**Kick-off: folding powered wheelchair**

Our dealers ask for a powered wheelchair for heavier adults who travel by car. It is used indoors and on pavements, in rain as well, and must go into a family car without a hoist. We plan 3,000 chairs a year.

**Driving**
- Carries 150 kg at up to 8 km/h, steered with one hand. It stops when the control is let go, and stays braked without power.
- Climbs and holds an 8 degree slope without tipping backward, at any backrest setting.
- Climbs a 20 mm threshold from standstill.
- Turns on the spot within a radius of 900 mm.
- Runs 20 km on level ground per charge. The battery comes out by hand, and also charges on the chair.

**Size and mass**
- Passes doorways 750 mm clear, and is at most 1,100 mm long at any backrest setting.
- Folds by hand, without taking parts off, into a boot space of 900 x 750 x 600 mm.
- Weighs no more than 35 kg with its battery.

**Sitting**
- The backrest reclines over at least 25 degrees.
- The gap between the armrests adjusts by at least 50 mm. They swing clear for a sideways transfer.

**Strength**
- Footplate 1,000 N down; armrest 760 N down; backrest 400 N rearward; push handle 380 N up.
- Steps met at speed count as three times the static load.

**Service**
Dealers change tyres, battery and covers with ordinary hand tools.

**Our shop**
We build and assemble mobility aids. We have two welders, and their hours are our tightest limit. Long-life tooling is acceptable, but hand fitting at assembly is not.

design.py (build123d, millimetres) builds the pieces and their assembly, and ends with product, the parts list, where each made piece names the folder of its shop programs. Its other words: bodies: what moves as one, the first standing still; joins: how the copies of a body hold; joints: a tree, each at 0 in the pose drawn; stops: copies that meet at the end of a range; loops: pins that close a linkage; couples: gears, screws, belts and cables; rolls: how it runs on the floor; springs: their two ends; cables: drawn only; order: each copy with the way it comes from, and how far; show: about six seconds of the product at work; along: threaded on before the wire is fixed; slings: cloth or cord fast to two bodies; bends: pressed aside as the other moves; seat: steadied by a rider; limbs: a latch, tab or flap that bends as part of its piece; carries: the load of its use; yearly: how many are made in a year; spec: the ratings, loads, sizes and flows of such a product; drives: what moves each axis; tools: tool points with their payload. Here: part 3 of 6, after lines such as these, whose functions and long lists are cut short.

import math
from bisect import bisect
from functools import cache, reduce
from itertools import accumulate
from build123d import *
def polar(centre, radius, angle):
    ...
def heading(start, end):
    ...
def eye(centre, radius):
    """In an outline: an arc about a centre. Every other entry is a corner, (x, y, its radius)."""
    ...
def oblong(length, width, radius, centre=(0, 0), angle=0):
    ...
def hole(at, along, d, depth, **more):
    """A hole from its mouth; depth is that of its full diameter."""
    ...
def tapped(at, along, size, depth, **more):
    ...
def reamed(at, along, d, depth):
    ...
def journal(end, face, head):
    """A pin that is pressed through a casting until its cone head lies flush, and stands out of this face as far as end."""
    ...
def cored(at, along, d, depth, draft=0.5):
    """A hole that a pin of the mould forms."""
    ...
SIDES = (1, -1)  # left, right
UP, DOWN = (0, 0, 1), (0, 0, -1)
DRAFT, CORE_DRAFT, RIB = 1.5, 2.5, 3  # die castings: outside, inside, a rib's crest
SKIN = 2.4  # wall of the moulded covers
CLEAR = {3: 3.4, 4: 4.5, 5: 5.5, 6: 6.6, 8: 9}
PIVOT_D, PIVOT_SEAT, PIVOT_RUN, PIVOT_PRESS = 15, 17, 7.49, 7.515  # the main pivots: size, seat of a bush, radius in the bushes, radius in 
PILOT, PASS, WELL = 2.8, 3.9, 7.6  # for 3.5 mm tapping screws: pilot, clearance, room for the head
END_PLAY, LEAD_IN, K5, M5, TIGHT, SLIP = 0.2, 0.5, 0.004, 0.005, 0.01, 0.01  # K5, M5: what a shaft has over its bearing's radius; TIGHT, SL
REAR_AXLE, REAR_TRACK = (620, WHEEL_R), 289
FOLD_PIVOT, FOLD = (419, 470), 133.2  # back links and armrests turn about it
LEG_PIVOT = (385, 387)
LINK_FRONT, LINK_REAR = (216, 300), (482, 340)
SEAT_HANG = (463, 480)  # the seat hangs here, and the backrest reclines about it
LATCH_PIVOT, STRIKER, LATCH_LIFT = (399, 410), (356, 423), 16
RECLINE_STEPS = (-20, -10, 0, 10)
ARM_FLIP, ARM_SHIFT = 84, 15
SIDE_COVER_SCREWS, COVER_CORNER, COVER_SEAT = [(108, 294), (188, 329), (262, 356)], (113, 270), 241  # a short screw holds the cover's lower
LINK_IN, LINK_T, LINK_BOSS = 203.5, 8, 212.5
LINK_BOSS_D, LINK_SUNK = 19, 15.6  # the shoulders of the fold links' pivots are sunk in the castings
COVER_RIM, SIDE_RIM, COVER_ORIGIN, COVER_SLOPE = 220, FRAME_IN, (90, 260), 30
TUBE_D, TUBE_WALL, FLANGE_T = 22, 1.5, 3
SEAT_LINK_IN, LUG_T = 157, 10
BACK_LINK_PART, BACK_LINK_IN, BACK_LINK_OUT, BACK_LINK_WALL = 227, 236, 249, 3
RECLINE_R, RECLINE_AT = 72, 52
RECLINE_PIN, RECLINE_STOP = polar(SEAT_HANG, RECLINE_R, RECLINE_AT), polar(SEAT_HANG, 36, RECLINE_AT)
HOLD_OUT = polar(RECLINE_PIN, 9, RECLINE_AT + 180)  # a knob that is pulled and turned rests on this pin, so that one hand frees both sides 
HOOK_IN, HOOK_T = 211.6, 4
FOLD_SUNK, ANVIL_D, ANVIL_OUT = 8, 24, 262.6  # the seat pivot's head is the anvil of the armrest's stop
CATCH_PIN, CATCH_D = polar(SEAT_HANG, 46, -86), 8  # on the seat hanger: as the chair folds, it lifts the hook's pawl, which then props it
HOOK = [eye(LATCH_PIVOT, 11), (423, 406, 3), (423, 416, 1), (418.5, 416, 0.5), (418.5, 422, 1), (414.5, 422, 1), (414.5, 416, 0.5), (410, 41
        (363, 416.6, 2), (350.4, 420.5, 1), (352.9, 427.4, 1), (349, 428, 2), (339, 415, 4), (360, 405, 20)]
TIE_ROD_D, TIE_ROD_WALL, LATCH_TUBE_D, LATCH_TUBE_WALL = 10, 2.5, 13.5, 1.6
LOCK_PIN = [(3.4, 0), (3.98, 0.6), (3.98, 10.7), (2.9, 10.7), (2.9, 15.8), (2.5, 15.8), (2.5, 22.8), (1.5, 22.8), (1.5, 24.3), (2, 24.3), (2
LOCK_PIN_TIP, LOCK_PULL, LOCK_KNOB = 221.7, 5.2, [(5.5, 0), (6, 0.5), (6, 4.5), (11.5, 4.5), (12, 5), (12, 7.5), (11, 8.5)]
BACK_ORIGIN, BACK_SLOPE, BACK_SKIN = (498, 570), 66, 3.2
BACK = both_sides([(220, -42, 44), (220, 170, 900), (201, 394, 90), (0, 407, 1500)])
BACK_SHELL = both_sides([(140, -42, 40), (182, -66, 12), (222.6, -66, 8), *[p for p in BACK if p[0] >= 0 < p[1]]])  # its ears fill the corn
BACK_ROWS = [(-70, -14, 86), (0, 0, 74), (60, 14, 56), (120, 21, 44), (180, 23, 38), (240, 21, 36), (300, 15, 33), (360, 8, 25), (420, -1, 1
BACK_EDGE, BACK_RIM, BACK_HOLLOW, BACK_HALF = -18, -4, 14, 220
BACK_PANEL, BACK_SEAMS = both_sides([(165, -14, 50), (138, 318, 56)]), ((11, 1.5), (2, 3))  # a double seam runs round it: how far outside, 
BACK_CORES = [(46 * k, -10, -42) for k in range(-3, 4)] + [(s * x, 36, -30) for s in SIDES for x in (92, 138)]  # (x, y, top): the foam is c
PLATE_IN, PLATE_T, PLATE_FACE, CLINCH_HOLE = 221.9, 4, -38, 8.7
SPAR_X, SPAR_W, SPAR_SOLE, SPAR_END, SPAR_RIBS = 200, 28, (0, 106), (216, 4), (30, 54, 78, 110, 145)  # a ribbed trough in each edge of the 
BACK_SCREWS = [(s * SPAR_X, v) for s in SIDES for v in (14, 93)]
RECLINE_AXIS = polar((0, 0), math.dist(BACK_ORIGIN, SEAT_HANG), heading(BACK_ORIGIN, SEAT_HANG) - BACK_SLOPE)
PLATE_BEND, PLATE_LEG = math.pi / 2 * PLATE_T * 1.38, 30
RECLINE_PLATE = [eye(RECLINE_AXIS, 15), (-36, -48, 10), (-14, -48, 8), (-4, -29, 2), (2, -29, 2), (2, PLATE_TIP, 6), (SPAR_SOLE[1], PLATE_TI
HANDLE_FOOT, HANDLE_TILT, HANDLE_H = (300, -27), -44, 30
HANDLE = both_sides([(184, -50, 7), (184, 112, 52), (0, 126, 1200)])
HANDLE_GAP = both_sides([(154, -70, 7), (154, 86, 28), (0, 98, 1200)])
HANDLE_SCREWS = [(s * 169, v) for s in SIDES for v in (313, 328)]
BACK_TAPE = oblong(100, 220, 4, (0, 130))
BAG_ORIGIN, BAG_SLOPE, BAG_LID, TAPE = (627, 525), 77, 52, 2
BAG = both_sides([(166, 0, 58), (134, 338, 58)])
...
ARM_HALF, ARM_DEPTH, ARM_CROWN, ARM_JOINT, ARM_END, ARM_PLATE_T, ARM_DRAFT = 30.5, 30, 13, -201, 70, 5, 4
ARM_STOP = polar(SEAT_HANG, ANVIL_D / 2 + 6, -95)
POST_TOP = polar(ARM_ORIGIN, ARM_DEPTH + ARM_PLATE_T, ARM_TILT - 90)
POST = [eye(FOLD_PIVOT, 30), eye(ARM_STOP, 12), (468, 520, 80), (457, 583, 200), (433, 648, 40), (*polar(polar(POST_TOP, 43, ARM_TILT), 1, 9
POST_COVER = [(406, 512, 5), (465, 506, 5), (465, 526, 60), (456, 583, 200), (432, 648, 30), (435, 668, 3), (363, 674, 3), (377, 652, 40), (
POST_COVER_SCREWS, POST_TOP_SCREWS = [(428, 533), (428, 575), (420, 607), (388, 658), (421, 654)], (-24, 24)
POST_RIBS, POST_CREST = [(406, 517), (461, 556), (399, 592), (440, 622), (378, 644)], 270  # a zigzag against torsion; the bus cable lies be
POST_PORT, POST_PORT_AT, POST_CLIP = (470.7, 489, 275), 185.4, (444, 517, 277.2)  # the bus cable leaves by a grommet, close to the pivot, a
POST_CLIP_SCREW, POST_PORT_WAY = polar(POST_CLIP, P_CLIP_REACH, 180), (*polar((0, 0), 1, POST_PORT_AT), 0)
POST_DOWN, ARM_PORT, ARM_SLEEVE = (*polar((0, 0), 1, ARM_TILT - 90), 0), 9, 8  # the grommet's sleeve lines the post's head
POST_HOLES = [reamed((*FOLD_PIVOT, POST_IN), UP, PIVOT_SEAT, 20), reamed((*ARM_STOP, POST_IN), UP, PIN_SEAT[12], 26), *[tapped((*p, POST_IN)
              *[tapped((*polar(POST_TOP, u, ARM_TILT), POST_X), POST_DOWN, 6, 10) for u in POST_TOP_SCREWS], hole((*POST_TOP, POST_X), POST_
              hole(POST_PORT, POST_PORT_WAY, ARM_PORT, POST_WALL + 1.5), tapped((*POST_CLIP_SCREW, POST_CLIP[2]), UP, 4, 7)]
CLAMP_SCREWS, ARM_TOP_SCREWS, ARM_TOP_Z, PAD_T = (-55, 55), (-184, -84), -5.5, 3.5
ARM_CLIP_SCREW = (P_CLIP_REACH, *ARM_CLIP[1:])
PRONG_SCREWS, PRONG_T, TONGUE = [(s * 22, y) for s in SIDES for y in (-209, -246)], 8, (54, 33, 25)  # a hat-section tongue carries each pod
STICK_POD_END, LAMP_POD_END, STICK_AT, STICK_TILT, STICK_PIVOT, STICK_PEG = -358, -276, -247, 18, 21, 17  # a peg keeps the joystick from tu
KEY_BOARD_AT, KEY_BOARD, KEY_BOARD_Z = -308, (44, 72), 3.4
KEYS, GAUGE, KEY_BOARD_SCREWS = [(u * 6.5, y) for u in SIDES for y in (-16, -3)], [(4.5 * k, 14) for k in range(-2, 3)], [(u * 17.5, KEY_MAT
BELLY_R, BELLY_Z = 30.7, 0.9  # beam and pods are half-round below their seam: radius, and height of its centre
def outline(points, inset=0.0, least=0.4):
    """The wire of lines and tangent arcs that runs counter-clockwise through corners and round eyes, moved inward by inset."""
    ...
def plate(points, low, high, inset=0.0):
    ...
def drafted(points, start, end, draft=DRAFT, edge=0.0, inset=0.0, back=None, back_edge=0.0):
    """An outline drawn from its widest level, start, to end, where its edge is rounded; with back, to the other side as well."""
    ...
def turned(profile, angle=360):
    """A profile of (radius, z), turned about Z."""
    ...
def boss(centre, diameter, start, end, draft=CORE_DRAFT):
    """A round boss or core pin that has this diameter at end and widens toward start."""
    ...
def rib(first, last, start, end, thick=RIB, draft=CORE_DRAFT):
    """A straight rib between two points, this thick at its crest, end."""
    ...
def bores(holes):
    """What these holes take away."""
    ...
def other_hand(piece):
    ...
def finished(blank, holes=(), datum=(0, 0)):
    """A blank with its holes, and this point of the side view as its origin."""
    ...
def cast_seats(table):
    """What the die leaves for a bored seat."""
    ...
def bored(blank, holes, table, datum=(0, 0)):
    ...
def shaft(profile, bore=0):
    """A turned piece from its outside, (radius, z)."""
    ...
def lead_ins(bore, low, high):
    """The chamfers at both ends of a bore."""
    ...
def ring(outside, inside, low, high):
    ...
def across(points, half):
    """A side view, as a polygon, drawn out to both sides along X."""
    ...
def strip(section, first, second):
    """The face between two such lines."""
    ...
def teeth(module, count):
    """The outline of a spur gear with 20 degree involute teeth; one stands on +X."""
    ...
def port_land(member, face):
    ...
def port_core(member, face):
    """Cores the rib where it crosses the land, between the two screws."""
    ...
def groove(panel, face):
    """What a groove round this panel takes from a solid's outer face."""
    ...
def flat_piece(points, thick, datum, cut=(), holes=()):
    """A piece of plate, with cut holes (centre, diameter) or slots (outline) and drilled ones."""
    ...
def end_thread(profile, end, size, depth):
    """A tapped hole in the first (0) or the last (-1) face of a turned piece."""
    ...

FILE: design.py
HOOK_PLATE = (HOOK, HOOK_T, LATCH_PIVOT, [(LATCH_PIVOT, LATCH_TUBE_D + 0.3)])


@cache
def make_latch_hook():
    return flat_piece(*HOOK_PLATE)


@cache
def make_lock_pin():
    return finished(shaft(LOCK_PIN))


KNOB_HOLES = [tapped((0, 0, 0), UP, 4, 10), hole((*polar((0, 0), math.dist(RECLINE_PIN, HOLD_OUT), 180), LOCK_KNOB[-1][1]), DOWN, 3.4, 5)]


@cache
def make_lock_knob():
    return finished(shaft(LOCK_KNOB), KNOB_HOLES)


LEG_JOURNAL = journal(LEG_IN - 1 - END_PLAY, BACK_LINK_IN, BACK_LINK_OUT)
HANGER_END, HANGER_STEP = HANGER_IN - 1 - END_PLAY, HANGER_IN + HANGER_T + 1 + END_PLAY
SEAT_PIN = [(5.7, HANGER_END), (5.99, HANGER_END + 0.3), (5.99, HANGER_STEP), *journal(HANGER_STEP, BACK_LINK_PART, BACK_LINK_OUT)[:4], (PIVOT_PRESS, BACK_LINK_OUT), (ANVIL_D / 2, BACK_LINK_OUT),
            (ANVIL_D / 2, ANVIL_OUT - 0.5), (ANVIL_D / 2 - 0.5, ANVIL_OUT)]
FOLD_SEAT, FOLD_COLLAR, FOLD_HEAD, FOLD_FLATS = BACK_LINK_OUT - FOLD_SUNK, POST_HUB + LINING[2], POST_HUB + LINING[2] + 2.6, 17
FOLD_BOLT = [(4, FOLD_SEAT - 14), (5, FOLD_SEAT - 13), (5, FOLD_SEAT - 2.5), (3.9, FOLD_SEAT - 2.5), (3.9, FOLD_SEAT), (PIVOT_RUN - 0.6, FOLD_SEAT), (PIVOT_RUN, FOLD_SEAT + 0.6), (PIVOT_RUN, FOLD_COLLAR),
             (LINING[0] / 2, FOLD_COLLAR), (LINING[0] / 2, FOLD_HEAD), (9.6, FOLD_HEAD), (9.6, FOLD_HEAD + 3), (8.8, FOLD_HEAD + 3.5)]


@cache
def make_leg_journal():
    return finished(shaft(LEG_JOURNAL), [end_thread(LEG_JOURNAL, 0, 10, 16.5)])


@cache
def make_seat_pivot():
    return finished(shaft(SEAT_PIN), [end_thread(SEAT_PIN, 0, 8, 12.5)])


@cache
def make_fold_pivot():
    return finished(shaft(FOLD_BOLT) - (ring(LINING[0], 0, FOLD_HEAD, FOLD_BOLT[-1][1]) - hexagon(FOLD_FLATS, FOLD_HEAD, FOLD_BOLT[-1][1])))


# ---------------------------------------------------------------- backrest
def arc_slot(centre, radius, first, last, width):
    with BuildSketch() as slot:
        with BuildLine(mode=Mode.PRIVATE):
            path = CenterArc(centre, radius, first, last - first)
        SlotArc(path, width)
    return slot.sketch.face()


RECLINE_ANGLES = [RECLINE_AT - BACK_SLOPE - step for step in reversed(RECLINE_STEPS)]
RECLINE_HOLES = [reamed((*RECLINE_AXIS, PLATE_T), DOWN, PIVOT_SEAT, PLATE_T + 2), *[hole((*polar(RECLINE_AXIS, RECLINE_R, a), PLATE_T), DOWN, 8.1, PLATE_T + 1) for a in RECLINE_ANGLES],
                 *[hole((v, PLATE_FACE, x - PLATE_IN), (0, -1, 0), CLINCH_HOLE, PLATE_T + 1) for x, v in BACK_SCREWS if x > 0]]


def recline_flat():
    return Face(outline(RECLINE_PLATE)) - arc_slot(RECLINE_AXIS, math.dist(SEAT_HANG, RECLINE_STOP), RECLINE_ANGLES[0], RECLINE_ANGLES[-1], 6.2)


@cache
def make_recline_plate_left():
    """X runs up the backrest and Y forward; its flange is bent inward behind the shell."""
    root, flat = PLATE_FACE + PLATE_T, Solid.extrude(recline_flat().faces()[0], (0, 0, PLATE_T))
    behind = lambda y: Solid.make_box(SPAR_SOLE[1] + 1, 100, PLATE_T, Plane((0, y - 100, 0)))
    web, arc, leg = flat - behind(root), flat & behind(root), flat & behind(root - PLATE_BEND)
    knee = Axis((0, root, -PLATE_T), (1, 0, 0))
    with BuildPart() as bracket:
        add(web)
        add(Solid.revolve(arc.faces().sort_by(Axis.Y)[-1], 90, knee))
        add(leg.translate((0, PLATE_BEND, 0)).rotate(knee, 90))
        add(bores(RECLINE_HOLES), mode=Mode.SUBTRACT)
    return bracket.part


def make_recline_plate_right():
    return other_hand(make_recline_plate_left())


@cache
def dish(forward, hollow=None, half=280):
    """All that lies behind one of the backrest's dished faces."""
    sections = []
    for v, front, depth in BACK_ROWS:
        sag = hollow or depth
        middle, rise, back = front + forward - sag, sag * (half / BACK_HALF) ** 2, forward - 190
        curve = Edge.make_bezier((-half, v, middle + rise), (0, v, middle - rise), (half, v, middle + rise))
        sections.append(Wire([curve, *Wire.make_polygon([curve @ 1, (half, v, back), (-half, v, back), curve @ 0], close=False).edges()]))
    return Solid.make_loft(sections)


HANDLE_PADS = [oblong(32, 50, 6, (s * HANDLE_SCREWS[0][0], 321)) for s in SIDES]
BACK_SHELL_HOLES = [*[cored((*p, PLATE_FACE), UP, CLEAR[6], 5) for p in BACK_SCREWS], *[cored((*p, HANDLE_FOOT[1]), UP, CLEAR[5], 5) for p in HANDLE_SCREWS]]


def spar(side, wall=0.0):
    (low, high), (end, front), floor = SPAR_SOLE, SPAR_END, PLATE_FACE + 4 * bool(wall)
    trough = drafted(oblong(SPAR_W, end - low + 20, 9, (side * SPAR_X, (low + end + 20) / 2)), 20, floor, 1, 2.5 - wall / 2, wall - 1)
    return trough - across([(high, floor), (high, floor - 5), (end + 30, floor - 5), (end + 30, front + wall), (end, front + wall)], BACK_HALF)


@cache
def blank_back_shell():
    with BuildPart() as shell:
        add(drafted(BACK_SHELL, 30, -125) & dish(BACK_RIM, BACK_HOLLOW))
        pads = [spar(s) for s in SIDES] + [drafted(p, 10, HANDLE_FOOT[1], inset=-1) for p in HANDLE_PADS]
        add(dish(BACK_EDGE).cut(*pads), mode=Mode.SUBTRACT)
        add(drafted(BACK_SHELL, 31, -124, inset=BACK_SKIN) - dish(BACK_EDGE + BACK_SKIN), mode=Mode.SUBTRACT)
        ribs = [rib((-BACK_HALF, v), (BACK_HALF, v), PLATE_FACE, 30, 1.4, 0.5) for v in SPAR_RIBS]
        add([spar(s, BACK_SKIN).cut(*ribs) for s in SIDES], mode=Mode.SUBTRACT)
        add([drafted(p, 10, HANDLE_FOOT[1] + 4, inset=2) for p in HANDLE_PADS], mode=Mode.SUBTRACT)
    return shell.part

def make_back_shell():
    return finished(blank_back_shell(), BACK_SHELL_HOLES)


@cache
def back_padding(wall=0.0):
    """All that lies behind the cover, whose middle panel is stitched down."""
    return dish(-wall, BACK_HOLLOW).cut(*[drafted(BACK_PANEL, 30, -40, 3, inset=-out - wall) - dish(-deep - wall, BACK_HOLLOW) for out, deep in BACK_SEAMS])


@cache
def make_back_cushion():
    with BuildPart() as cushion:
        add(drafted(BACK, 31, -124, inset=BACK_SKIN + 0.5) & back_padding(CLOTH))
        add(dish(BACK_EDGE + BACK_SKIN), mode=Mode.SUBTRACT)
        add(drafted(BACK_TAPE, -90, 0, 3, inset=-6) & dish(BACK_EDGE + BACK_SKIN + TAPE), mode=Mode.SUBTRACT)
        add([boss((x, y), 32, -110, top, 3) for x, y, top in BACK_CORES], mode=Mode.SUBTRACT)
    return cushion.part


def make_back_cover():
    with BuildPart() as cover:
        add(drafted(BACK, 31, -124, inset=BACK_SKIN + 0.5) & back_padding())
        add(back_padding(CLOTH), mode=Mode.SUBTRACT)
    return cover.part


HANDLE_PLACE = Pos(0, *HANDLE_FOOT) * Rot(HANDLE_TILT, 0, 0)
HANDLE_WALL = 4.5
HANDLE_HOLES = [hole((HANDLE_PLACE.inverse() * Pos(*p, HANDLE_FOOT[1])).position, (0, *polar((0, 0), 1, -90 - HANDLE_TILT)), CLEAR[5], HANDLE_WALL + 1) for p in HANDLE_SCREWS]


def handle_body(wall=0.0):
    low = -1 if wall else 0
    ahead = HANDLE_PLACE.inverse() * Solid.make_box(400, 300, 100, Plane((-200, 200, HANDLE_FOOT[1] - HANDLE_WALL * bool(wall))))
    bar = drafted(HANDLE, low, HANDLE_H - wall, 3, 9 - wall, wall) - drafted(HANDLE_GAP, HANDLE_H + 1, -2, 3, inset=-1.6 - wall)
    return bar - ahead


@cache
def blank_handle():
    with BuildPart() as handle:
        add(handle_body())
        add(handle_body(3), mode=Mode.SUBTRACT)
    return handle.part


def make_handle():
    return finished(blank_handle(), HANDLE_HOLES)


BACK_PLACE = Pos(0, *BACK_ORIGIN) * Rot(BACK_SLOPE, 0, 0)
BAG_PLACE = Pos(0, *BAG_ORIGIN) * Rot(BAG_SLOPE, 0, 0)


def bag_body(wall=0.0):
    return drafted(BAG, 0, 110, 3, inset=wall) & BAG_PLACE.inverse() * BACK_PLACE * dish(BACK_EDGE - TAPE - wall)


def make_bag():
    with BuildPart() as bag:
        add(bag_body())
        add(bag_body(CLOTH), mode=Mode.SUBTRACT)
    return bag.part


def bag_lid_body(wall=0.0):
    return drafted(BAG, 0, BAG_LID - wall, 6, 36 - wall, wall)


def make_bag_lid():
    with BuildPart() as lid:
        add(bag_lid_body())
        add(bag_lid_body(CLOTH), mode=Mode.SUBTRACT)
    return lid.part


# ---------------------------------------------------------------- seat
def bent_path(corners, radius):
    """Straights and bends of one radius, through corners that needn't lie in a plane."""
    points = [Vector(p) for p in corners]
    edges, start = [], points[0]
    for before, p, after in zip(points, points[1:], points[2:]):
        u, v = (p - before).normalized(), (after - p).normalized()
        reach = radius * math.tan(math.acos(u.dot(v)) / 2)
        edges += [Edge.make_line(start, p - u * reach), Edge.make_tangent_arc(p - u * reach, u, p + v * reach)]
        start = p + v * reach
    return Wire([*edges, Edge.make_line(start, points[-1])])


def bent_tube(path, d):
    with BuildPart() as tube:
        with BuildSketch(Plane(path @ 0, z_dir=path % 0)):
            Circle(d / 2)
            Circle(d / 2 - TUBE_WALL, mode=Mode.SUBTRACT)
        sweep(path=path)
    return tube.part


SEAT_LOOP_HOLES = [*[hole((*p, TUBE_D / 2), DOWN, 3.8, 3) for p in PAN_SCREWS], *[hole((s * (RAIL_X - TUBE_D / 2), 0, 0), (s, 0, 0), 7, 4) for s in SIDES]]


RAIL_FALL = RAIL_BEND * (1 + math.tan(math.radians(RAIL_DIP / 2))) + RAIL_RAMP  # from the knee of a rail to the rear run
RAIL_KNEE, RAIL_DROP = polar((RAIL_ENDS[1], 0), RAIL_FALL, 180 + RAIL_DIP)
RAIL_HALF = [(RAIL_SEAM / 2, RAIL_ENDS[1], RAIL_DROP), (RAIL_X, RAIL_ENDS[1], RAIL_DROP), (RAIL_X, RAIL_KNEE, 0), (RAIL_X, RAIL_ENDS[0], 0)]
RAIL_CORNERS = [(s * x, y, z) for s in SIDES for x, y, z in RAIL_HALF[::s]]


def make_seat_loop():
    return finished(bent_tube(bent_path(RAIL_CORNERS, RAIL_BEND), TUBE_D), SEAT_LOOP_HOLES)


BOW_FLAT, BOW_END = RAIL_X - BOW_DROP / math.tan(math.radians(BOW_SLOPE)), polar((RAIL_X, 0), -BOW_SHORT, BOW_SLOPE)
BOW_CORNERS = [(s * x, 0, z) for s in SIDES for x, z in [BOW_END, (BOW_FLAT, -BOW_DROP)][::s]]


def make_seat_bow():
    with BuildPart() as bow:
        add(bent_tube(bent_path(BOW_CORNERS, BOW_BEND), BOW_D))
        with BuildSketch(Plane.XZ), Locations((-RAIL_X, BOW_D / 2), (RAIL_X, BOW_D / 2)):
            SlotCenterToCenter(BOW_D, TUBE_D, 90)  # open at the top, so that the bow goes in from below
        extrude(amount=BOW_D, both=True, mode=Mode.SUBTRACT)
    return bow.part


SEAT_LUG_PLATE = (SEAT_LUG, LUG_T, (0, 0), [], [tapped((0, 0, LUG_T), DOWN, 6, LUG_T + 2)])
HANGER_PLATE = (HANGER, HANGER_T, SEAT_HANG, [], [reamed((*SEAT_HANG, HANGER_T), DOWN, 14, HANGER_T + 2), hole((*CATCH_PIN, HANGER_T), DOWN, CATCH_D + 0.1, HANGER_T + 1)])
FOLD_LINK_PLATE = (FOLD_LINK, LINK_T, (0, 0), FOLD_LINK_SLOTS, [*[reamed((u, 0, LINK_T), DOWN, 12, LINK_T + 2) for u in (0, FOLD_LINK_L)], *[tapped((*p, LINK_T), DOWN, 4, LINK_T + 2) for p in BASKET_STUDS]])
SEAT_LINK_PLATE = (SEAT_LINK, LINK_T, (0, 0), SEAT_LINK_SLOTS, [reamed((u, 0, LINK_T), DOWN, 10, LINK_T + 2) for u in (0, SEAT_LINK_L)])


SPLICE_PLATE = (SPLICE, FLANGE_T, (0, 0))


def make_seat_splice():
    return flat_piece(*SPLICE_PLATE)


@cache
def make_seat_lug():
    return flat_piece(*SEAT_LUG_PLATE)


@cache
def make_seat_hanger():
    return flat_piece(*HANGER_PLATE)


@cache
def make_fold_link():
    return flat_piece(*FOLD_LINK_PLATE)


@cache
def make_seat_link():
    return flat_piece(*SEAT_LINK_PLATE)


@cache
def make_catch_pin():
    return finished(ring(CATCH_D, 0, 0, HOOK_IN + HOOK_T + 0.4 - HANGER_IN))


SEAT_PAN_HOLES = [cored((*p, PAN_TOP), DOWN, 5.4, 5) for p in PAN_SCREWS]


def deck(wall=0.0):
    return drafted(DECK, PAN_TOP - 1 - 2 * wall, DECK_TOP - wall, DECK_SLOPE, inset=-1 - 0.6 * wall)


@cache
def blank_seat_pan():
    under = TUBE_D / 2
    with BuildPart() as pan:
        add([drafted(SEAT, under, PAN_TOP, 3, 1.5, 0.5), deck()])
        ribs = [rib((-180, y), (180, y), DECK_TOP, under, 2.4, 1) for y in DECK_RIBS] + [rib((x, -110), (x, 250), DECK_TOP, under + 2, 1.8, 1) for x in (-114, -38, 38, 114)]
        arch = rib((-RAIL_X, ARCH_AT), (RAIL_X, ARCH_AT), DECK_TOP, 0, 2, 1) - Plane.XZ.offset(-ARCH_AT) * Pos(0, under - ARCH_R) * ring(2 * ARCH_R, 0, -5, 5)
        add(deck(PAN_TOP - under).cut(*ribs, arch), mode=Mode.SUBTRACT)
        add(arch & plate(SEAT, 0, PAN_TOP - 1))
        knee = polar((RAIL_KNEE, 0), TUBE_D / 2, 90 - RAIL_DIP)
        ramp = across([polar(knee, -10, -RAIL_DIP), polar(knee, 38, -RAIL_DIP), (knee[0] + 41, PAN_TOP)], RAIL_X + 5)
        add([rib((s * RAIL_X, RAIL_KNEE), (s * RAIL_X, RAIL_KNEE + 50), PAN_TOP - 1, 0, 2.4, 1) & ramp for s in SIDES])  # two keels lie on the dipping rails
    return pan.part


def make_seat_pan():
    return finished(blank_seat_pan(), SEAT_PAN_HOLES)


def cushion_body(wall=0.0):
    top = CUSHION_TOP - wall
    return drafted(SEAT, PAN_TOP, top, 8, CUSHION_EDGE - wall, wall).cut(*[drafted(d, top + 1, top - 4, 62) for d in SEAT_DISHES])


def make_seat_cushion():
    with BuildPart() as cushion:
        add(cushion_body(CLOTH))
        add(deck(), mode=Mode.SUBTRACT)
        add([drafted(oblong(54, 304, 4, p), DECK_TOP - 1, DECK_TOP + TAPE, 5) for p in SEAT_TAPES], mode=Mode.SUBTRACT)
        add([boss(p, 11, PAN_TOP - 1, PAN_TOP + 5, 5) for p in PAN_SCREWS] + [boss(p, 34, DECK_TOP - 1, DECK_TOP + 22, 3) for p in FOAM_CORES], mode=Mode.SUBTRACT)
    return cushion.part


def make_seat_cover():
    with BuildPart() as cover:
        add(cushion_body())
        add(cushion_body(CLOTH), mode=Mode.SUBTRACT)
    return cover.part


# ---------------------------------------------------------------- basket
LINK_SLOPE = heading(LINK_FRONT, LINK_REAR)
BASKET_PLACE = Pos(0, *LINK_FRONT) * Rot(LINK_SLOPE, 0, 0)
BASKET = oblong(BASKET_W, BASKET_L, BASKET_R, (0, BASKET_AT))
BASKET_EYES = [*[(p, CLEAR[4]) for p in BASKET_STUDS], ((FOLD_LINK_L, 0), BASKET_EYE)]
BASKET_HOLES = [hole((s * BASKET_W / 2, *p), (-s, 0, 0), d, 5) for s in SIDES for p, d in BASKET_EYES]


def basket_body(wall=0.0):
    """It hangs plumb from the sloping band, and its floor is level."""
    rim = Pos(0, 0, BAND_Z[0]) * outline(BASKET, BAND_T + wall)
    floor = BASKET_PLACE.inverse() * Pos(0, 0, BASKET_FLOOR + wall) * outline(oblong(BASKET_W - 8, BASKET_L - 46, 34, (0, 345)), wall)
    sack = Solid.make_loft([rim, floor], ruled=True)
    return sack.fillet(26 - wall, sack.faces().sort_by(Axis.Z)[0].edges()) + plate(BASKET, BAND_Z[0], BASKET_RIM, BAND_T + wall)


def make_basket():
    with BuildPart() as basket:
        add(basket_body())
        add([basket_body(CLOTH), *bores(BASKET_HOLES)], mode=Mode.SUBTRACT)
    return basket.part


HOOP_INSET = BAND_T + CLOTH + HOOP_D / 2
HOOP_CORNERS = [(s * (BASKET_W / 2 - HOOP_INSET), y, 0) for s in SIDES for y in (HOOP_END, BASKET_AT - BASKET_L / 2 + HOOP_INSET)[::s]]


def make_basket_hoop():
    with BuildPart() as hoop:
        with BuildLine():
            path = FilletPolyline(*HOOP_CORNERS, radius=BASKET_R - HOOP_INSET)
        with BuildSketch(Plane(path @ 0, z_dir=path % 0)):
            Circle(HOOP_D / 2)
        sweep()
    return hoop.part


def make_basket_band():
    with BuildPart() as band:
        add(plate(BASKET, *BAND_Z))
        add(plate(BASKET, *BAND_Z, BAND_T), mode=Mode.SUBTRACT)
        add(bores(BASKET_HOLES), mode=Mode.SUBTRACT)
    return band.part


# ---------------------------------------------------------------- rear legs and drives
@cache
def blank_rear_leg():
    floor, top = LEG_IN + LEG_WEB, LEG_OUT + 1
    with BuildPart() as leg:
        add(drafted(LEG, LEG_IN, LEG_OUT))
        lands = [boss(p, d, floor - 1, top) for p, d in ((LEG_PIVOT, 24.5), (LINK_REAR, 16), (LEG_CLIP_SCREW, 8))] + [boss(p, 13, floor - 1, COVER_SEAT) for p in LEG_COVER_SCREWS]
        lands += [port_land(REAR_MEMBER, LEG_IN)] + [rib(a, b, floor - 1, LEG_OUT - 3) for a, b in LEG_RIBS]
        lands += [rib(a, b, floor - 1, top, 4, DRAFT) for a, b in LEG_SPINES]
        lands += [rib(a, b, floor - 1, top, 5, DRAFT) for a, b in zip(NOSE_ZIGZAG, NOSE_ZIGZAG[1:])] + [boss(p, 10, floor - 1, top) for p in NOSE_ZIGZAG[1:-1]]
        lands += [boss(STAND_PIVOT, 12, floor - 1, LINK_BOSS + 13), boss(STAND_STOP, 12, floor - 1, LEG_IN + 12)]
        lands.append(rib(polar(LEG_PIVOT, 19, -70), polar(LEG_PIVOT, 18, 90), floor - 1, top, 15))  # squares off the pocket behind the pivot
        add(drafted(LEG, top, floor, CORE_DRAFT, 1, 3.6).cut(*lands), mode=Mode.SUBTRACT)  # ribbed on the outside, under the cover
        add(drafted(NOSE_RELIEF, LEG_OUT + 20, NOSE_OUT, inset=-1), mode=Mode.SUBTRACT)
        add([boss(p, d, LEG_IN + 1, LINK_BOSS) for p, d in ((LINK_REAR, LINK_BOSS_D), (STAND_PIVOT, 16))])
        add([boss(p, 9, floor - 1, REAR_GUARD_X, 1) for p in REAR_GUARD_SCREWS])
        add([boss(p, 4, LEG_IN - 1, LEG_OUT - 4, DRAFT) for p in REAR_GUARD_SCREWS] + [boss(p, WELL, LEG_IN - 1, COVER_SEAT - 3, DRAFT) for p in LEG_COVER_SCREWS], mode=Mode.SUBTRACT)
        add(drafted(CASE, LEG_IN, CASE_OUT, edge=3))  # gear case
        add([boss(p, 11.5, LEG_IN, LEG_IN + 24, DRAFT) for p in CASE_SCREWS] + [boss(p, 8, LEG_IN, LEG_IN + 16, DRAFT) for p in CASE_DOWELS])
        add([boss(REAR_AXLE, 41, CASE_FLOOR, LEG_SEATS[1][3]), boss(LAY_AXIS, 28, CASE_FLOOR, 257)])
        add([drafted(CASE, LEG_IN - 1, CASE_FLOOR, 2, 1.5, CASE_WALL), boss(LAY_AXIS, 16, CASE_FLOOR, 254), boss(REAR_AXLE, 28.8, CASE_FLOOR, 265, 1)], mode=Mode.SUBTRACT)
        add([*cast_seats(LEG_SEATS[::2] + LEG_LINK_SEATS), boss(LINK_REAR, 5.6, top, LEG_OUT - 9), port_core(REAR_MEMBER, LEG_IN)], mode=Mode.SUBTRACT)
    return leg.part


@cache
def make_rear_leg_left():
    return bored(blank_rear_leg(), LEG_HOLES, LEG_SEATS + LEG_LINK_SEATS, REAR_AXLE)


def make_rear_leg_right():
    return other_hand(make_rear_leg_left())


LEG_COVER_HOLES = [*[cored((*p, COVER_SEAT), UP, PILOT, 11.5) for p in LEG_COVER_SCREWS], *[cored((*p, LEG_COVER_OUT + 1), DOWN, 10.4, 12) for p in REAR_GUARD_SCREWS]]


def leg_outlet():
    """An open slot: the cover goes on over the bus cable."""
    return drafted(oblong(20, 8, 1, LEG_OUTLET[:2], 66), COVER_RIM - 3, LEG_OUTLET[2] + 3.5, 1, 2)


def leg_way():
    return drafted(LEG, COVER_RIM - 3, LEG_OUT + 1, inset=-1.6)


def tyre_room(wall=0.0):
    inner, outer, x = TYRE_ROOM
    return Pos(*REAR_AXLE, -wall) * turned([(0, x), (inner + wall / 3, x), (outer + 2 + wall / 3, LEG_COVER_OUT + 1.2), (0, LEG_COVER_OUT + 1.2)])


@cache
def blank_leg_cover():
    with BuildPart() as cover:
        outside = drafted(LEG_COVER, COVER_RIM, LEG_COVER_OUT, edge=10)
        add(outside - tyre_room() - groove(LEG_COVER_PANEL, outside))
        add(drafted(LEG_COVER, COVER_RIM - 1, LEG_COVER_OUT - SKIN, edge=10 - SKIN, inset=SKIN) - tyre_room(SKIN), mode=Mode.SUBTRACT)
        add([leg_way(), leg_outlet()], mode=Mode.SUBTRACT)
        add([boss(p, 7, LEG_COVER_OUT - 1, COVER_SEAT, 1) for p in LEG_COVER_SCREWS])
    return cover.part


@cache
def make_leg_cover_left():
    return finished(blank_leg_cover(), LEG_COVER_HOLES, LINK_REAR)


def make_leg_cover_right():
    return other_hand(make_leg_cover_left())


@cache
def blank_motor_housing():
    ears = [[eye((MOTOR_AXIS[0] + k * u, MOTOR_AXIS[1] + k * v), 4) for k in (0.85, 1)] for u, v in SHIELD_SCREWS]
    with BuildPart() as housing:
        add(drafted(CASE, LEG_IN, HOUSING_BACK))
        add([boss(p, d, LEG_IN, HOUSING_BACK, DRAFT) for d, places in ((14, CASE_SCREWS), (9, CASE_DOWELS)) for p in places])
        add([boss(MOTOR_AXIS, CAN_D, HOUSING_BACK + 1, HOUSING_END, 1), *[drafted(ear, LEG_IN, HOUSING_END, 0.7, inset=-0.5) for ear in ears]])
        add(boss(MOTOR_AXIS, 67.6, HOUSING_END, HOUSING_BACK, 1), mode=Mode.SUBTRACT)
        add([boss(centre, d + 6, HOUSING_BACK + 1, floor - 4) for centre, d, _, floor in GEAR_SEATS] + [boss(MOTOR_AXIS, 34, HOUSING_BACK + 1, MOTOR_SEATS[1][2])])
        add([boss(centre, d - 5, LEG_IN, floor - 1) for centre, d, _, floor in GEAR_SEATS] + [boss(MOTOR_AXIS, 22, HOUSING_BACK, LEG_IN + 1)], mode=Mode.SUBTRACT)
        add([*cast_seats(GEAR_SEATS + MOTOR_SEATS), *[boss(ear[1][:2], 4.6, LEG_IN + 1, 203, 1) for ear in ears[2:]]], mode=Mode.SUBTRACT)
    return housing.part


@cache
def make_motor_housing_left():
    return bored(blank_motor_housing(), HOUSING_HOLES, GEAR_SEATS + MOTOR_SEATS, REAR_AXLE)


def make_motor_housing_right():
    return other_hand(make_motor_housing_left())


@cache
def blank_end_shield():
    with BuildPart() as shield:
        add([boss((0, 0), CAN_D - 0.4, 0, SHIELD_T), *[boss(p, 9.4, 0, SHIELD_T) for p in SHIELD_SCREWS]])
        add(turned([(30.3, 0.5), (30.5, -2), (STATOR_D / 2 - 0.1, -2), (STATOR_D / 2 - 0.03, 0.5)]))  # spigot
        add([boss((0, 0), 33, 1, -2), boss((0, 0), 33, 1, BRAKE_FACE), *[boss(p, 9, 0, BRAKE_FACE) for p in BRAKE_SCREWS]])
        add([*cast_seats(SHIELD_SEATS), boss((0, 0), 21, 0, BRAKE_FACE + 1)], mode=Mode.SUBTRACT)
    return shield.part


@cache
def make_end_shield():
    return bored(blank_end_shield(), SHIELD_HOLES, SHIELD_SEATS)


def keyseat(key):
    """DIN 6885, on the shaft's +X."""
    width, length, middle, floor = key
    return Plane((floor, 0, middle), x_dir=UP, z_dir=(1, 0, 0)) * plate([eye((s * (length - width) / 2, 0), width / 2) for s in (-1, 1)], 0, 8)


def toothed(blank, module, count, low, high):
    with BuildPart() as gaps:
        add(ring(module * (count + 4), 0, low, high))
        add(Solid.extrude(Pos(0, 0, low) * teeth(module, count), (0, 0, high - low)), mode=Mode.SUBTRACT)
    with BuildPart() as gear:
        add(blank - gaps.part)
    return gear.part


LAY_PINION, ROTOR_PINION = (MODULE_2, PINION, LAYSHAFT[7][1], LAYSHAFT[8][1]), (MODULE_1, PINION, ROTOR_SHAFT[-2][1], ROTOR_SHAFT[-1][1])


@cache
def make_output_shaft():
    return finished(shaft(OUTPUT_SHAFT) - keyseat(WHEEL_KEY))


@cache
def make_layshaft():
    return toothed(shaft(LAYSHAFT), *LAY_PINION)


@cache
def make_rotor_shaft():
    return toothed(shaft(ROTOR_SHAFT) - keyseat(BRAKE_KEY), *ROTOR_PINION)


ROTOR_HUB_BORE = 11
ROTOR_HUB_HOLES = [hole((*polar((0, 0), 13.5, 60 * k), ROTOR_HUB[3][1]), UP, 7, 25) for k in range(6)]


@cache
def make_rotor_hub():
    return finished(shaft(ROTOR_HUB, ROTOR_HUB_BORE).cut(*lead_ins(ROTOR_HUB_BORE, ROTOR_HUB[0][1], ROTOR_HUB[-1][1])), ROTOR_HUB_HOLES)


def wheel_holes(module, bore, low, high, d):
    return [hole((*polar((0, 0), (bore + module * GEAR) / 4, 60 * k), high), DOWN, d, high - low + 1) for k in range(6)]


def gear_wheel(module, bore, low, high, d):
    blank = ring(module * (GEAR + 2), bore, low, high).cut(*lead_ins(bore, low, high))
    return toothed(finished(blank, wheel_holes(module, bore, low, high, d)), module, GEAR, low, high)


@cache
def make_first_wheel():
    return gear_wheel(*FIRST_WHEEL)


@cache
def make_output_wheel():
    return gear_wheel(*OUTPUT_WHEEL)


# ---------------------------------------------------------------- rear wheels; Z points outward from their middle
RIM_WEB = 4
RIM_SECTION = [(68.2, 0), (BEAD_R - 0.6, 0), (BEAD_R, RIM_LIP), (RIM_FLANGE, RIM_LIP + 1), (RIM_FLANGE - 0.3, RIM_HALF), (BEAD_R - 2.6, RIM_HALF), (BEAD_R - 3.8, RIM_WEB), (68.4, RIM_WEB)]
HUB_KEYWAY = 9.8
SPOKE_GUSSET = [(10, -16), (14, -16), (66, 0), (72, 0), (72, SPOKE_TOP - 3), (10, SPOKE_TOP - 3)]  # (radius, z): behind each spoke, against side loads


def valve_notch():
    return drafted(oblong(21, VALVE_D + 1, 1, (-75, 0)), -1, RIM_WEB + 0.5)


@cache
def blank_rim():
    with BuildPart() as rim:
        add(drafted(SPOKES, 0, SPOKE_TOP, 5, 1.2))
        add([turned(RIM_SECTION), *[boss(p, 10.5, 1, 9) for p in RIM_SCREWS]])
        add(drafted(SPOKES, -1, SPOKE_TOP - 4, 5, inset=4).cut(*[boss(p, 8, SPOKE_TOP, -2) for p in CAP_SCREWS]), mode=Mode.SUBTRACT)
        add(boss((0, 0), 25.6, SPOKE_TOP - 3, -RIM_HALF, 1))
        gusset = rib((0, 0), (BEAD_R, 0), SPOKE_TOP, -RIM_HALF, 3.2, DRAFT) & Rot(0, 0, -90) * across(SPOKE_GUSSET, 5)
        add([Rot(0, 0, 120 * k) * piece for k in range(3) for piece in (gusset, rib((-11, 0), (-15.5, 0), SPOKE_TOP - 3, 0, 5))])
        add([boss((0, 0), 26, SPOKE_TOP + 1, HUB_END), valve_notch()], mode=Mode.SUBTRACT)
    return rim.part


@cache
def make_rim():
    return finished(blank_rim() - Solid.make_box(HUB_KEYWAY, WHEEL_KEY[0], 40, Plane((0, -WHEEL_KEY[0] / 2, -RIM_HALF - 1))), RIM_HOLES)


RIM_RING_HOLES = [hole((*p, 0), UP, CLEAR[5], RIM_WEB + 1) for p in RIM_SCREWS]


def blank_rim_ring():
    return turned(RIM_SECTION) - valve_notch()


@cache
def make_rim_ring():
    return finished(blank_rim_ring(), RIM_RING_HOLES)


HUB_CAP_HOLES = [cored((*p, SPOKE_TOP), UP, CLEAR[3], 4) for p in CAP_SCREWS]


def cap_body(wall=0.0):
    crown = turned([(0, 0), (46, 0), (46, 14 - wall), (12, 28 - wall), (0, 28 - wall)])
    return drafted(HUB_CAP, SPOKE_TOP - bool(wall), 30, 3, inset=wall) & crown


@cache
def blank_hub_cap():
    with BuildPart() as cap:
        add(cap_body())
        add(cap_body(2).cut(*[drafted([eye(p, 5.4), eye((1.4 * p[0], 1.4 * p[1]), 8)], 30, 9, inset=-0.6) for p in CAP_SCREWS]), mode=Mode.SUBTRACT)
        add([boss(p, 6.2, 30, SPOKE_TOP + 2.5, DRAFT) for p in CAP_SCREWS], mode=Mode.SUBTRACT)
    return cap.part


@cache
def make_hub_cap():
    return finished(blank_hub_cap(), HUB_CAP_HOLES)


GUARD_TURN = Rot(0, REAR_GUARD_LEAN, 0)  # its X is the way that the mould opens
REAR_GUARD_DRILLING = [hole((GUARD_TURN * Pos(*polar((0, 0), REAR_GUARD_R, a))).position, (GUARD_TURN * Pos(UP)).position, CLEAR[4], 4) for a in REAR_GUARD_HOLES]


def guard_sweep(face):
    return GUARD_TURN * Rot(0, 0, -60) * Solid.revolve(face, 120, Axis.Z)


@cache
def blank_rear_mudguard():
    with BuildPart() as guard:
        add(guard_sweep(strip(REAR_GUARD, 0, SKIN)))
        add(Plane.YZ * drafted(oblong(REAR_GUARD_SPAN, 140, 4, (0, 20)), 100, 180, 1, inset=-0.8), mode=Mode.INTERSECT)
    return guard.part


def make_rear_mudguard_left():
    return finished(blank_rear_mudguard(), REAR_GUARD_DRILLING)


def make_rear_mudguard_right():
    return other_hand(make_rear_mudguard_left())


TIP_ARM_PLATE = (TIP_ARM, TIP_T, TIP_AXLE, [*[(p, CLEAR[6]) for p in CASE_SCREWS[:2]], *TIP_WINDOWS], [hole((*TIP_AXLE, TIP_T), DOWN, 6.1, TIP_T + 1)])

STAND_ARM_PLATE = (STAND_ARM, TIP_T, (0, 0), [], [hole((u, 0, TIP_T), DOWN, d, TIP_T + 1) for u, d in ((0, 8.1), (STAND_L, 6.1))])


@cache
def make_anti_tip_arm():
    return flat_piece(*TIP_ARM_PLATE)


@cache
def make_stand_arm():
    return flat_piece(*STAND_ARM_PLATE)


# ---------------------------------------------------------------- battery, controller and rear covers
BATTERY_PLACE = Pos(0, *BATTERY_FOOT) * Rot(90 + BATTERY_LEAN, 0, 0)  # Y runs up the battery, and Z forward
BATTERY_FRONT_HOLES = [cored((*p, 0), UP, PASS, 4) for p in BATTERY_SCREWS]
BATTERY_BACK_HOLES = [*[cored((*p, 0), UP, PILOT, 28) for p in BATTERY_SCREWS], cored((*CHARGE_AT, BATTERY_T / 2 - SKIN), UP, 12.3, 3)]


def socket_notch():
    return drafted(oblong(SOCKET[0] - 3.4, 12, 1, (0, 1)), -1, SOCKET[2] / 2 - 1.8, 1)


def battery_half(boss_d):
    top = BATTERY_T / 2
    with BuildPart() as half:
        add(drafted(BATTERY, 0, top, DRAFT, 12))
        lands = [boss(p, boss_d, top, -1, 0.7) for p in BATTERY_SCREWS] + [rib((x, 30), (x, 192), top, PACK[2] / 2, 1.6, 1) for x in (-45, 45)]
        lands += [rib((s * 90, v), (s * (PACK[0] / 2 + 0.2), v), top, 4, 1.4, 0.7) for s in SIDES for v in (60, 160)]
        lands += [rib((x, PACK_AT + s * (PACK[1] / 2 + 0.2)), (x, PACK_AT + s * (PACK[1] / 2 + 14)), top, 14, 1.4, 0.7) for s in SIDES for x in (-45, 45)]
        add(drafted(BATTERY, -1, top - SKIN, DRAFT, 12 - SKIN, SKIN).cut(*lands), mode=Mode.SUBTRACT)
        add(socket_notch(), mode=Mode.SUBTRACT)
    return half.part


@cache
def blank_battery_front():
    rebate = drafted(BATTERY, -1, BATTERY_LAP + 0.2, 2, inset=1.1) - drafted(BATTERY, BATTERY_LAP + 1, -2, 1, inset=SKIN + 1)
    return battery_half(11.6).cut(rebate, *[boss(p, WELL, BATTERY_T / 2 + 1, 3, 0.7) for p in BATTERY_SCREWS])


def make_battery_front():
    return finished(blank_battery_front(), BATTERY_FRONT_HOLES)


@cache
def blank_battery_back():
    top = BATTERY_T / 2
    with BuildPart() as back:
        add(battery_half(7))
        add(drafted(BATTERY, 0, -BATTERY_LAP, 2, inset=1.3) - drafted(BATTERY, -BATTERY_LAP - 1, 1, DRAFT, inset=SKIN - 0.1) - Pos(0, 0, -BATTERY_LAP) * socket_notch())  # the lip, which is set in sealant
        clip = drafted(CLIP, 0, CLIP_H, 0.7).fuse(*[drafted(oblong(7, 2.6, 1, (96.5, v)), 0, CLIP_H - 0.5, 0.7) for v in CLIP_RIBS])
        add([clip, clip.mirror(Plane.YZ)])
        add(drafted(oblong(122, 150, 26, (0, 138)), top - 1, top + 1.2, 20))
        add([drafted(oblong(30, 104, 9, (0, 144)), top + 2, top - 0.4, 20), boss(CHARGE_AT, 19, top + 2, top - 0.4, 20)], mode=Mode.SUBTRACT)
    return back.part


def make_battery_back():
    return finished(blank_battery_back(), BATTERY_BACK_HOLES)


DOCK_PLACE = BATTERY_PLACE * Rot(-90, 0, 0)  # Z runs up the battery, and Y rearward
DOCK = oblong(BATTERY_W + 0.6, BATTERY_T + 0.6, 6)
DOCK_RIM, DOCK_FLARE = MEMBER_TOP + DOCK_WALL, 124 * math.tan(math.radians(0.5))
DOCK_DOWN = (DOCK_PLACE.inverse() * Pos(DOWN)).position - DOCK_PLACE.inverse().position
DOCK_HOLES = [*[hole((DOCK_PLACE.inverse() * Pos(*p, DOCK_RIM)).position, DOCK_DOWN, 4.8, DOCK_WALL + 1) for p in DOCK_SCREWS],
              *[cored((x, 0, -PLUG_T), DOWN, CLEAR[3], DOCK_WALL + 1) for x in PLUG_SCREWS], *[cored((*p, -PLUG_T), DOWN, DRAIN_D, DOCK_WALL + 1) for p in DOCK_DRAINS]]


def below_level(z):
    return DOCK_PLACE.inverse() * Solid.make_box(500, 500, 300, Plane((-250, 400, z - 300)))


def dock_ears(wall=0.0):
    return drafted(oblong(2 * (EAR_X + wall), EAR_W + 2 * wall, 1 + wall, (0, CLIP_H / 2)), EAR_TOP + (not wall), 1.5 - PLUG_T - wall, 0.5)


def ear_window(side):
    return Plane((side * (EAR_X - 2), CLIP_H / 2, CLIP_CATCH - 8), x_dir=(0, 1, 0), z_dir=(side, 0, 0)) * drafted(oblong(EAR_W + 1.2, 18, 1), 50, 0, 1.2)


def dock_room(grow=0.0):
    return drafted(DOCK, 120, -PLUG_T, 0.5, 1, -DOCK_FLARE - grow)


@cache
def blank_dock():
    with BuildPart() as dock:
        add(drafted(DOCK, 120, -PLUG_T - DOCK_WALL, 0.5, 4, -DOCK_WALL - DOCK_FLARE) & below_level(DOCK_RIM))
        add([DOCK_PLACE.inverse() * drafted(oblong(228, 34, 8, (0, 587)), MEMBER_TOP, DOCK_RIM, 35, inset=-1), dock_ears(DOCK_WALL + 0.4)])
        for hollow in (dock_ears(), dock_room(), [ear_window(s) for s in SIDES]):
            add(hollow, mode=Mode.SUBTRACT)
        add([rib((x, -20), (x, 20), -PLUG_T - 1, 0, 1.6, 1) for x in DOCK_RESTS])  # the battery stands on these, not on its plug
        add(drafted(oblong(SUPPLY_PLUG[0] + 3, SUPPLY_PLUG[1] + 2, 3), 0, -PLUG_T - 4, 1), mode=Mode.SUBTRACT)  # the supply lead's plug passes it
    return dock.part


def make_dock():
    return finished(blank_dock(), DOCK_HOLES)


TAIL_HOLES = [*[cored((*p, MEMBER_TOP), UP, 4.8, 4) for p in TAIL_SCREWS], *[cored((*p, TAIL_SEAM), UP, PILOT, 26) for p in SEAM_SCREWS]]


def tail_gaps():
    """For the fold links, whose toes meet the cross member, for the hoop, and for the bus cables."""
    toes = [drafted(oblong(30, 22, 2, (s * (LINK_IN + 13), TAIL_FRONT)), TAIL_SEAM - 1, MEMBER_TOP + 1, 2) for s in SIDES]
    brow = drafted(oblong(2 * TAIL_HALF + 20, 20, 2, (0, TAIL_FRONT)), TAIL_SEAM - 1, TAIL_BROW, 2)
    return [brow, *toes] + [drafted(oblong(60, 10, 4, (s * (LEAD_SLOT[0] + 25), LEAD_SLOT[1])), MEMBER_TOP - 4, TAIL_TOP + 2, 3) for s in SIDES]


def tail_opening():
    """For the battery, and for the dock's ears."""
    return [drafted(oblong(wide, long, 6, (0, y)), WING_TOP + 1, TAIL_TOP - 6, 3) for wide, long, y in ((BATTERY_W + 6, 88, 629), (2 * EAR_X + 10, 56, 626))]


def tail_ends():
    return drafted(oblong(2 * TAIL_HALF, 240, 1, (0, 634)), TAIL_SEAM, WING_TOP + 5, 1)


@cache
def tail_body(wall=0.0):
    """A crowned hood that is open toward both legs, and rises in a wing to each side of the battery."""
    side = lambda top: [(TAIL_FRONT - 0.5, TAIL_SEAM - 10, 1), (TAIL_REAR + 0.5, TAIL_SEAM - 10, 1), (TAIL_REAR - 1, TAIL_SLOPE[1], 14), (TAIL_SLOPE[0], top, 22), (TAIL_FRONT + 2.5, top, 9)]
    hood = Solid.make_loft([Plane.YZ.offset(k * (TAIL_HALF + 4)) * outline(side(TAIL_TOP - abs(k) * TAIL_CROWN), wall) for k in (-1, 0, 1)])
    return (hood + drafted(TAIL_WINGS, TAIL_TOP - 6, WING_TOP - wall, 45, inset=0.41 * wall)) & tail_ends()


@cache
def blank_rear_cover():
    with BuildPart() as cover:
        add(tail_body())
        lands = [boss(p, 13.4, TAIL_TOP, MEMBER_TOP) for p in TAIL_SCREWS] + [boss(p, 6.6, TAIL_TOP, TAIL_SEAM - 1, 0.7) for p in SEAM_SCREWS]
        add(tail_body(SKIN).cut(*lands), mode=Mode.SUBTRACT)
        add([boss(p, 9, TAIL_TOP + 1, MEMBER_TOP + 3) for p in TAIL_SCREWS], mode=Mode.SUBTRACT)
        add([*tail_gaps(), *tail_opening()], mode=Mode.SUBTRACT)
        rear = TAIL_REAR - 1.2
        add(rib((-160, rear), (160, rear), TAIL_SEAM, APRON[0][1] - 1, 1.4, 0.6) & Plane.XZ * plate(APRON, -rear - 5, 5 - rear))
    return cover.part


def make_rear_cover():
    return finished(blank_rear_cover(), TAIL_HOLES, (0, REAR_MEMBER[0]))


CONTROLLER_FEET = [(x, CONTROLLER_AT[1] + y) for x, y in LID_SCREWS]
SUMP_HOLES = [*[cored((*p, MEMBER_UNDER), DOWN, 4.8, 4) for p in PAN_POSTS], *[cored((*p, TAIL_SEAM), DOWN, PASS, 4) for p in SEAM_SCREWS], *[cored((*p, CONTROLLER_AT[2]), DOWN, CLEAR[4], 4) for p in CONTROLLER_FEET],
              *[cored((*p, SUMP_FLOOR + PAN_WALL), DOWN, DRAIN_D, 4) for p in SUMP_DRAINS]]


def port(side, y, wide, high, x):
    """What a slide forms in a side wall, from x outward."""
    return Plane((side * x, y, PORT_Z), x_dir=(0, 1, 0), z_dir=(side, 0, 0)) * drafted(oblong(wide, high, 3), 70, 0, 1, inset=-1.1)


def case_ports(side):
    return [port(side, y, wide, PORT_H, 71) for y, wide in PLUGS.values()]


def lever_slots():
    x, wide, front, top = LEVER_SLOT
    return [drafted(oblong(wide + 2, 50, 2, (s * x, front + 25)), SUMP_FLOOR, top, 1) for s in SIDES]


@cache
def pan_body(wall=0.0):
    """A trough that is open toward both gear cases, with a sump for the controller."""
    sections = [Plane.YZ.offset(s * x) * outline([(toe, PAN_SIDE[0][1], 10), *PAN_SIDE], wall) for s in (-1, 1) for x, toe in PAN_TOES[::s]]
    trough = Solid.make_loft(sections, ruled=True).clean() & Plane.XZ * plate(PAN_FACE, -740, -530, wall)
    sump = drafted(SUMP, PAN_FLOOR + 26, SUMP_FLOOR + wall, SUMP_DRAFT, 3.5 - wall, wall)
    return (trough + sump) & drafted(PAN_PLAN, PAN_RIM, SUMP_FLOOR - 5, 0.7)


@cache
def blank_controller_pan():
    posts = [*[(p, 8.6, MEMBER_UNDER) for p in PAN_POSTS], *[(p, 7.4, TAIL_SEAM) for p in SEAM_SCREWS]]  # place, room for the screw's head, top
    with BuildPart() as pan:
        add(pan_body())
        lands = [boss(p, d + 3.6, SUMP_FLOOR - 2, top, 0.8) for p, d, top in posts] + [boss(p, 14, SUMP_FLOOR + 1, CONTROLLER_AT[2]) for p in CONTROLLER_FEET]
        add(pan_body(PAN_WALL).cut(*lands), mode=Mode.SUBTRACT)
        add([boss(p, d, SUMP_FLOOR - 1, top - 3, 0.8) for p, d, top in posts] + [boss(p, 8.2, SUMP_FLOOR - 1, CONTROLLER_AT[2] - SKIN) for p in CONTROLLER_FEET], mode=Mode.SUBTRACT)
        add(lever_slots(), mode=Mode.SUBTRACT)
    return pan.part


def make_controller_pan():
    return finished(blank_controller_pan(), SUMP_HOLES, (0, REAR_MEMBER[0]))


CONTROLLER_HOLES = [*[tapped((*p, z), way, 4, 10) for p in LID_SCREWS for z, way in ((0, UP), (CONTROLLER_H, DOWN))], *[tapped((*p, BOARD_Z), DOWN, 3, 5.6) for p in BOARD_SCREWS]]


@cache
def blank_controller_case():
    with BuildPart() as case:
        add(drafted(CONTROLLER, 0, CONTROLLER_H, 1))
        lands = [boss(p, 8, 0, CONTROLLER_H + 2, 0.7) for p in LID_SCREWS] + [boss(p, 7, 0, BOARD_Z) for p in BOARD_SCREWS]
        lands.append(drafted(HEAT_PAD, 0, BOARD_Z - HEAT_PAD_T, 5, inset=-1))  # takes the heat of the bridges
        add(drafted(CONTROLLER, CONTROLLER_H + 1, 2.5, DRAFT, 1, 2.2).cut(*lands), mode=Mode.SUBTRACT)
        add([hollow for s in SIDES for hollow in case_ports(s)], mode=Mode.SUBTRACT)
    return case.part


def make_controller_case():
    return finished(blank_controller_case(), CONTROLLER_HOLES)


LID_PLATE = (CONTROLLER, LID_T, (0, 0), [*[(p, CLEAR[4]) for p in LID_SCREWS], oblong(*SUPPLY_PLUG[:2], 3, SUPPLY_PORT)])
CONTROLLER_BOARD_PLATE = (oblong(BOARD_W, BOARD_H, 2, BOARD_MIDDLE), BOARD_T, (0, 0), [*[(p, 3.2) for p in BOARD_SCREWS], *[(p, 3) for p in SOCKET_PEGS]])
KEY_BOARD_PLATE = (oblong(*KEY_BOARD, 2), BOARD_T, (0, 0), [(p, 2.7) for p in KEY_BOARD_SCREWS])


def make_controller_lid():
    return flat_piece(*LID_PLATE)


def make_controller_board():
    return flat_piece(*CONTROLLER_BOARD_PLATE)


def make_key_board():
    return flat_piece(*KEY_BOARD_PLATE)


# ---------------------------------------------------------------- armrests
POST_FRAME = Rot(0, 0, -ARM_TILT) * Pos(-POST_TOP[0], -POST_TOP[1])  # the head's face lies on Y = 0


def above_post(drop=0.0):
    return POST_FRAME.inverse() * Solid.make_box(140, 40, 60, Plane((-70, -drop, POST_IN - 20)))


@cache
def blank_post():
    skin = POST_OUT - 3.5
    with BuildPart() as post:
        add(drafted(POST, POST_IN, POST_OUT, edge=3))
        hub = [(380, 430, 2), (428, 430, 2), (446, 462, 12), (447, 503, 27), (380, 489, 2)]
        lands = [drafted(hub, POST_OUT, POST_HUB - 4, CORE_DRAFT), boss(FOLD_PIVOT, 27, POST_OUT, POST_IN - 2), boss(ARM_STOP, 23, POST_OUT, POST_IN - 2, DRAFT)]
        lands += [boss(p, 8, POST_OUT, POST_IN - 2, 1) for p in POST_COVER_SCREWS] + [POST_FRAME.inverse() * rib((-50, -2), (50, -2), POST_OUT, POST_IN - 2, 10, DRAFT)]
        lands += [rib(a, b, POST_OUT, POST_CREST, 4, DRAFT) for a, b in zip(POST_RIBS, POST_RIBS[1:])]
        lands += [rib(FOLD_PIVOT, p, POST_OUT, POST_IN - 2, thick, DRAFT) for p, thick in ((ARM_STOP, 4), ((419, 527), 5))] + [rib(FOLD_PIVOT, polar(FOLD_PIVOT, 31, a), POST_OUT, POST_IN + 1) for a in (180, 255)]
        lands.append(boss(POST_CLIP_SCREW, 8, POST_OUT, POST_CLIP[2]))
        add(drafted(POST, POST_IN - 1, skin, DRAFT, 1, POST_WALL).cut(*lands), mode=Mode.SUBTRACT)
        add(boss(FOLD_PIVOT, POST_RECESS, POST_OUT + 1, POST_HUB, DRAFT), mode=Mode.SUBTRACT)
    return post.part


@cache
def make_post_left():
    return finished(POST_FRAME * finished(blank_post() - above_post(), POST_HOLES))


def make_post_right():
    return other_hand(make_post_left())


POST_COVER_HOLES = [cored((*p, POST_IN), DOWN, CLEAR[4], 3) for p in POST_COVER_SCREWS]


def blank_post_cover():
    return drafted(POST_COVER, POST_IN, POST_IN - 1.8, 20)


def make_post_cover_left():
    return finished(blank_post_cover(), POST_COVER_HOLES, FOLD_PIVOT)


def make_post_cover_right():
    return other_hand(make_post_cover_left())


@cache
def make_pivot_cap():
    """Its soft skirt is squeezed into the post's recess."""
    grip = lambda z: POST_RECESS / 2 + 0.25 + (POST_OUT - POST_HUB + z) * math.tan(math.radians(DRAFT))
    with BuildPart() as cap:
        add(turned([(0, CAP_RISE - 1.5), (20.4, CAP_RISE - 1.5), (20.6, -5.5), (grip(-5.5), -5.5), (grip(0), 0), (23.2, 0), (21.8, CAP_RISE), (0, CAP_RISE)]))
    return cap.part


PLATE_OFFSET = POST_X - ARM_X
ARM_PLATE = (oblong(54, 130, 18), ARM_PLATE_T, (0, 0), [*[[eye((s * ARM_SHIFT, y), 3.05) for s in (-1, 1)] for y in CLAMP_SCREWS], ((PLATE_OFFSET, 0), ARM_PORT)],
             [hole((PLATE_OFFSET, u, ARM_PLATE_T), DOWN, CLEAR[6], ARM_PLATE_T + 1, countersink=13.6) for u in POST_TOP_SCREWS])


@cache
def make_arm_plate():
    return flat_piece(*ARM_PLATE)


def arm_body(front, rear, end, edge, wall=0.0):
    """A half of the arm, from its seam up or down to end."""
    way = math.copysign(1, end)
    return drafted(oblong(2 * ARM_HALF, rear - front, 25, (0, (front + rear) / 2)), -way * bool(wall), end - way * wall, ARM_DRAFT, edge - wall, wall)


def belly(wall=0.0):
    return Plane((0, ARM_END + 20, BELLY_Z), x_dir=UP, z_dir=(0, -1, 0)) * ring(2 * (BELLY_R - wall), 0, 0, ARM_END + 40 - STICK_POD_END)


def beam_body(wall=0.0):
    return arm_body(ARM_JOINT - 40, ARM_END, -ARM_DEPTH, 20, wall) & belly(wall)


def side_screw(side, y):
    """Its seat on the belly, and its way in."""
    reach, sink = math.sqrt(BELLY_R ** 2 - (BELLY_Z - ARM_TOP_Z) ** 2), BELLY_Z - ARM_TOP_Z
    return Vector(side * reach, y, ARM_TOP_Z), Vector(-side * reach, 0, sink).normalized()


def beyond_joint(side, end):
    """What lies to this side of the seam between beam and pod."""
    return drafted(oblong(90, 200, 2, (0, ARM_JOINT + side * 99.9)), end * 1.2, -end * 0.2, 0.7, inset=-abs(end) * 0.015)


BEAM_WALL = 3
TAB_SCREWS = [side_screw(s, y) for s in SIDES for y in ARM_TOP_SCREWS]
BEAM_HOLES = [tapped(ARM_CLIP_SCREW, DOWN, 4, 7), *[tapped((0, y, -ARM_DEPTH), UP, 6, 15) for y in CLAMP_SCREWS], *[hole((*p, 0), DOWN, PASS, PRONG_T + 1) for p in PRONG_SCREWS], *[hole(p, way, CLEAR[3], BEAM_WALL + 0.5) for p, way in TAB_SCREWS]]
BEAM_SOLE = oblong(55, 134, 22)


def beam_room(wall):
    return beam_body(wall) + drafted(BEAM_SOLE, -9, wall + 1 - ARM_DEPTH, 2, inset=wall + 0.6)
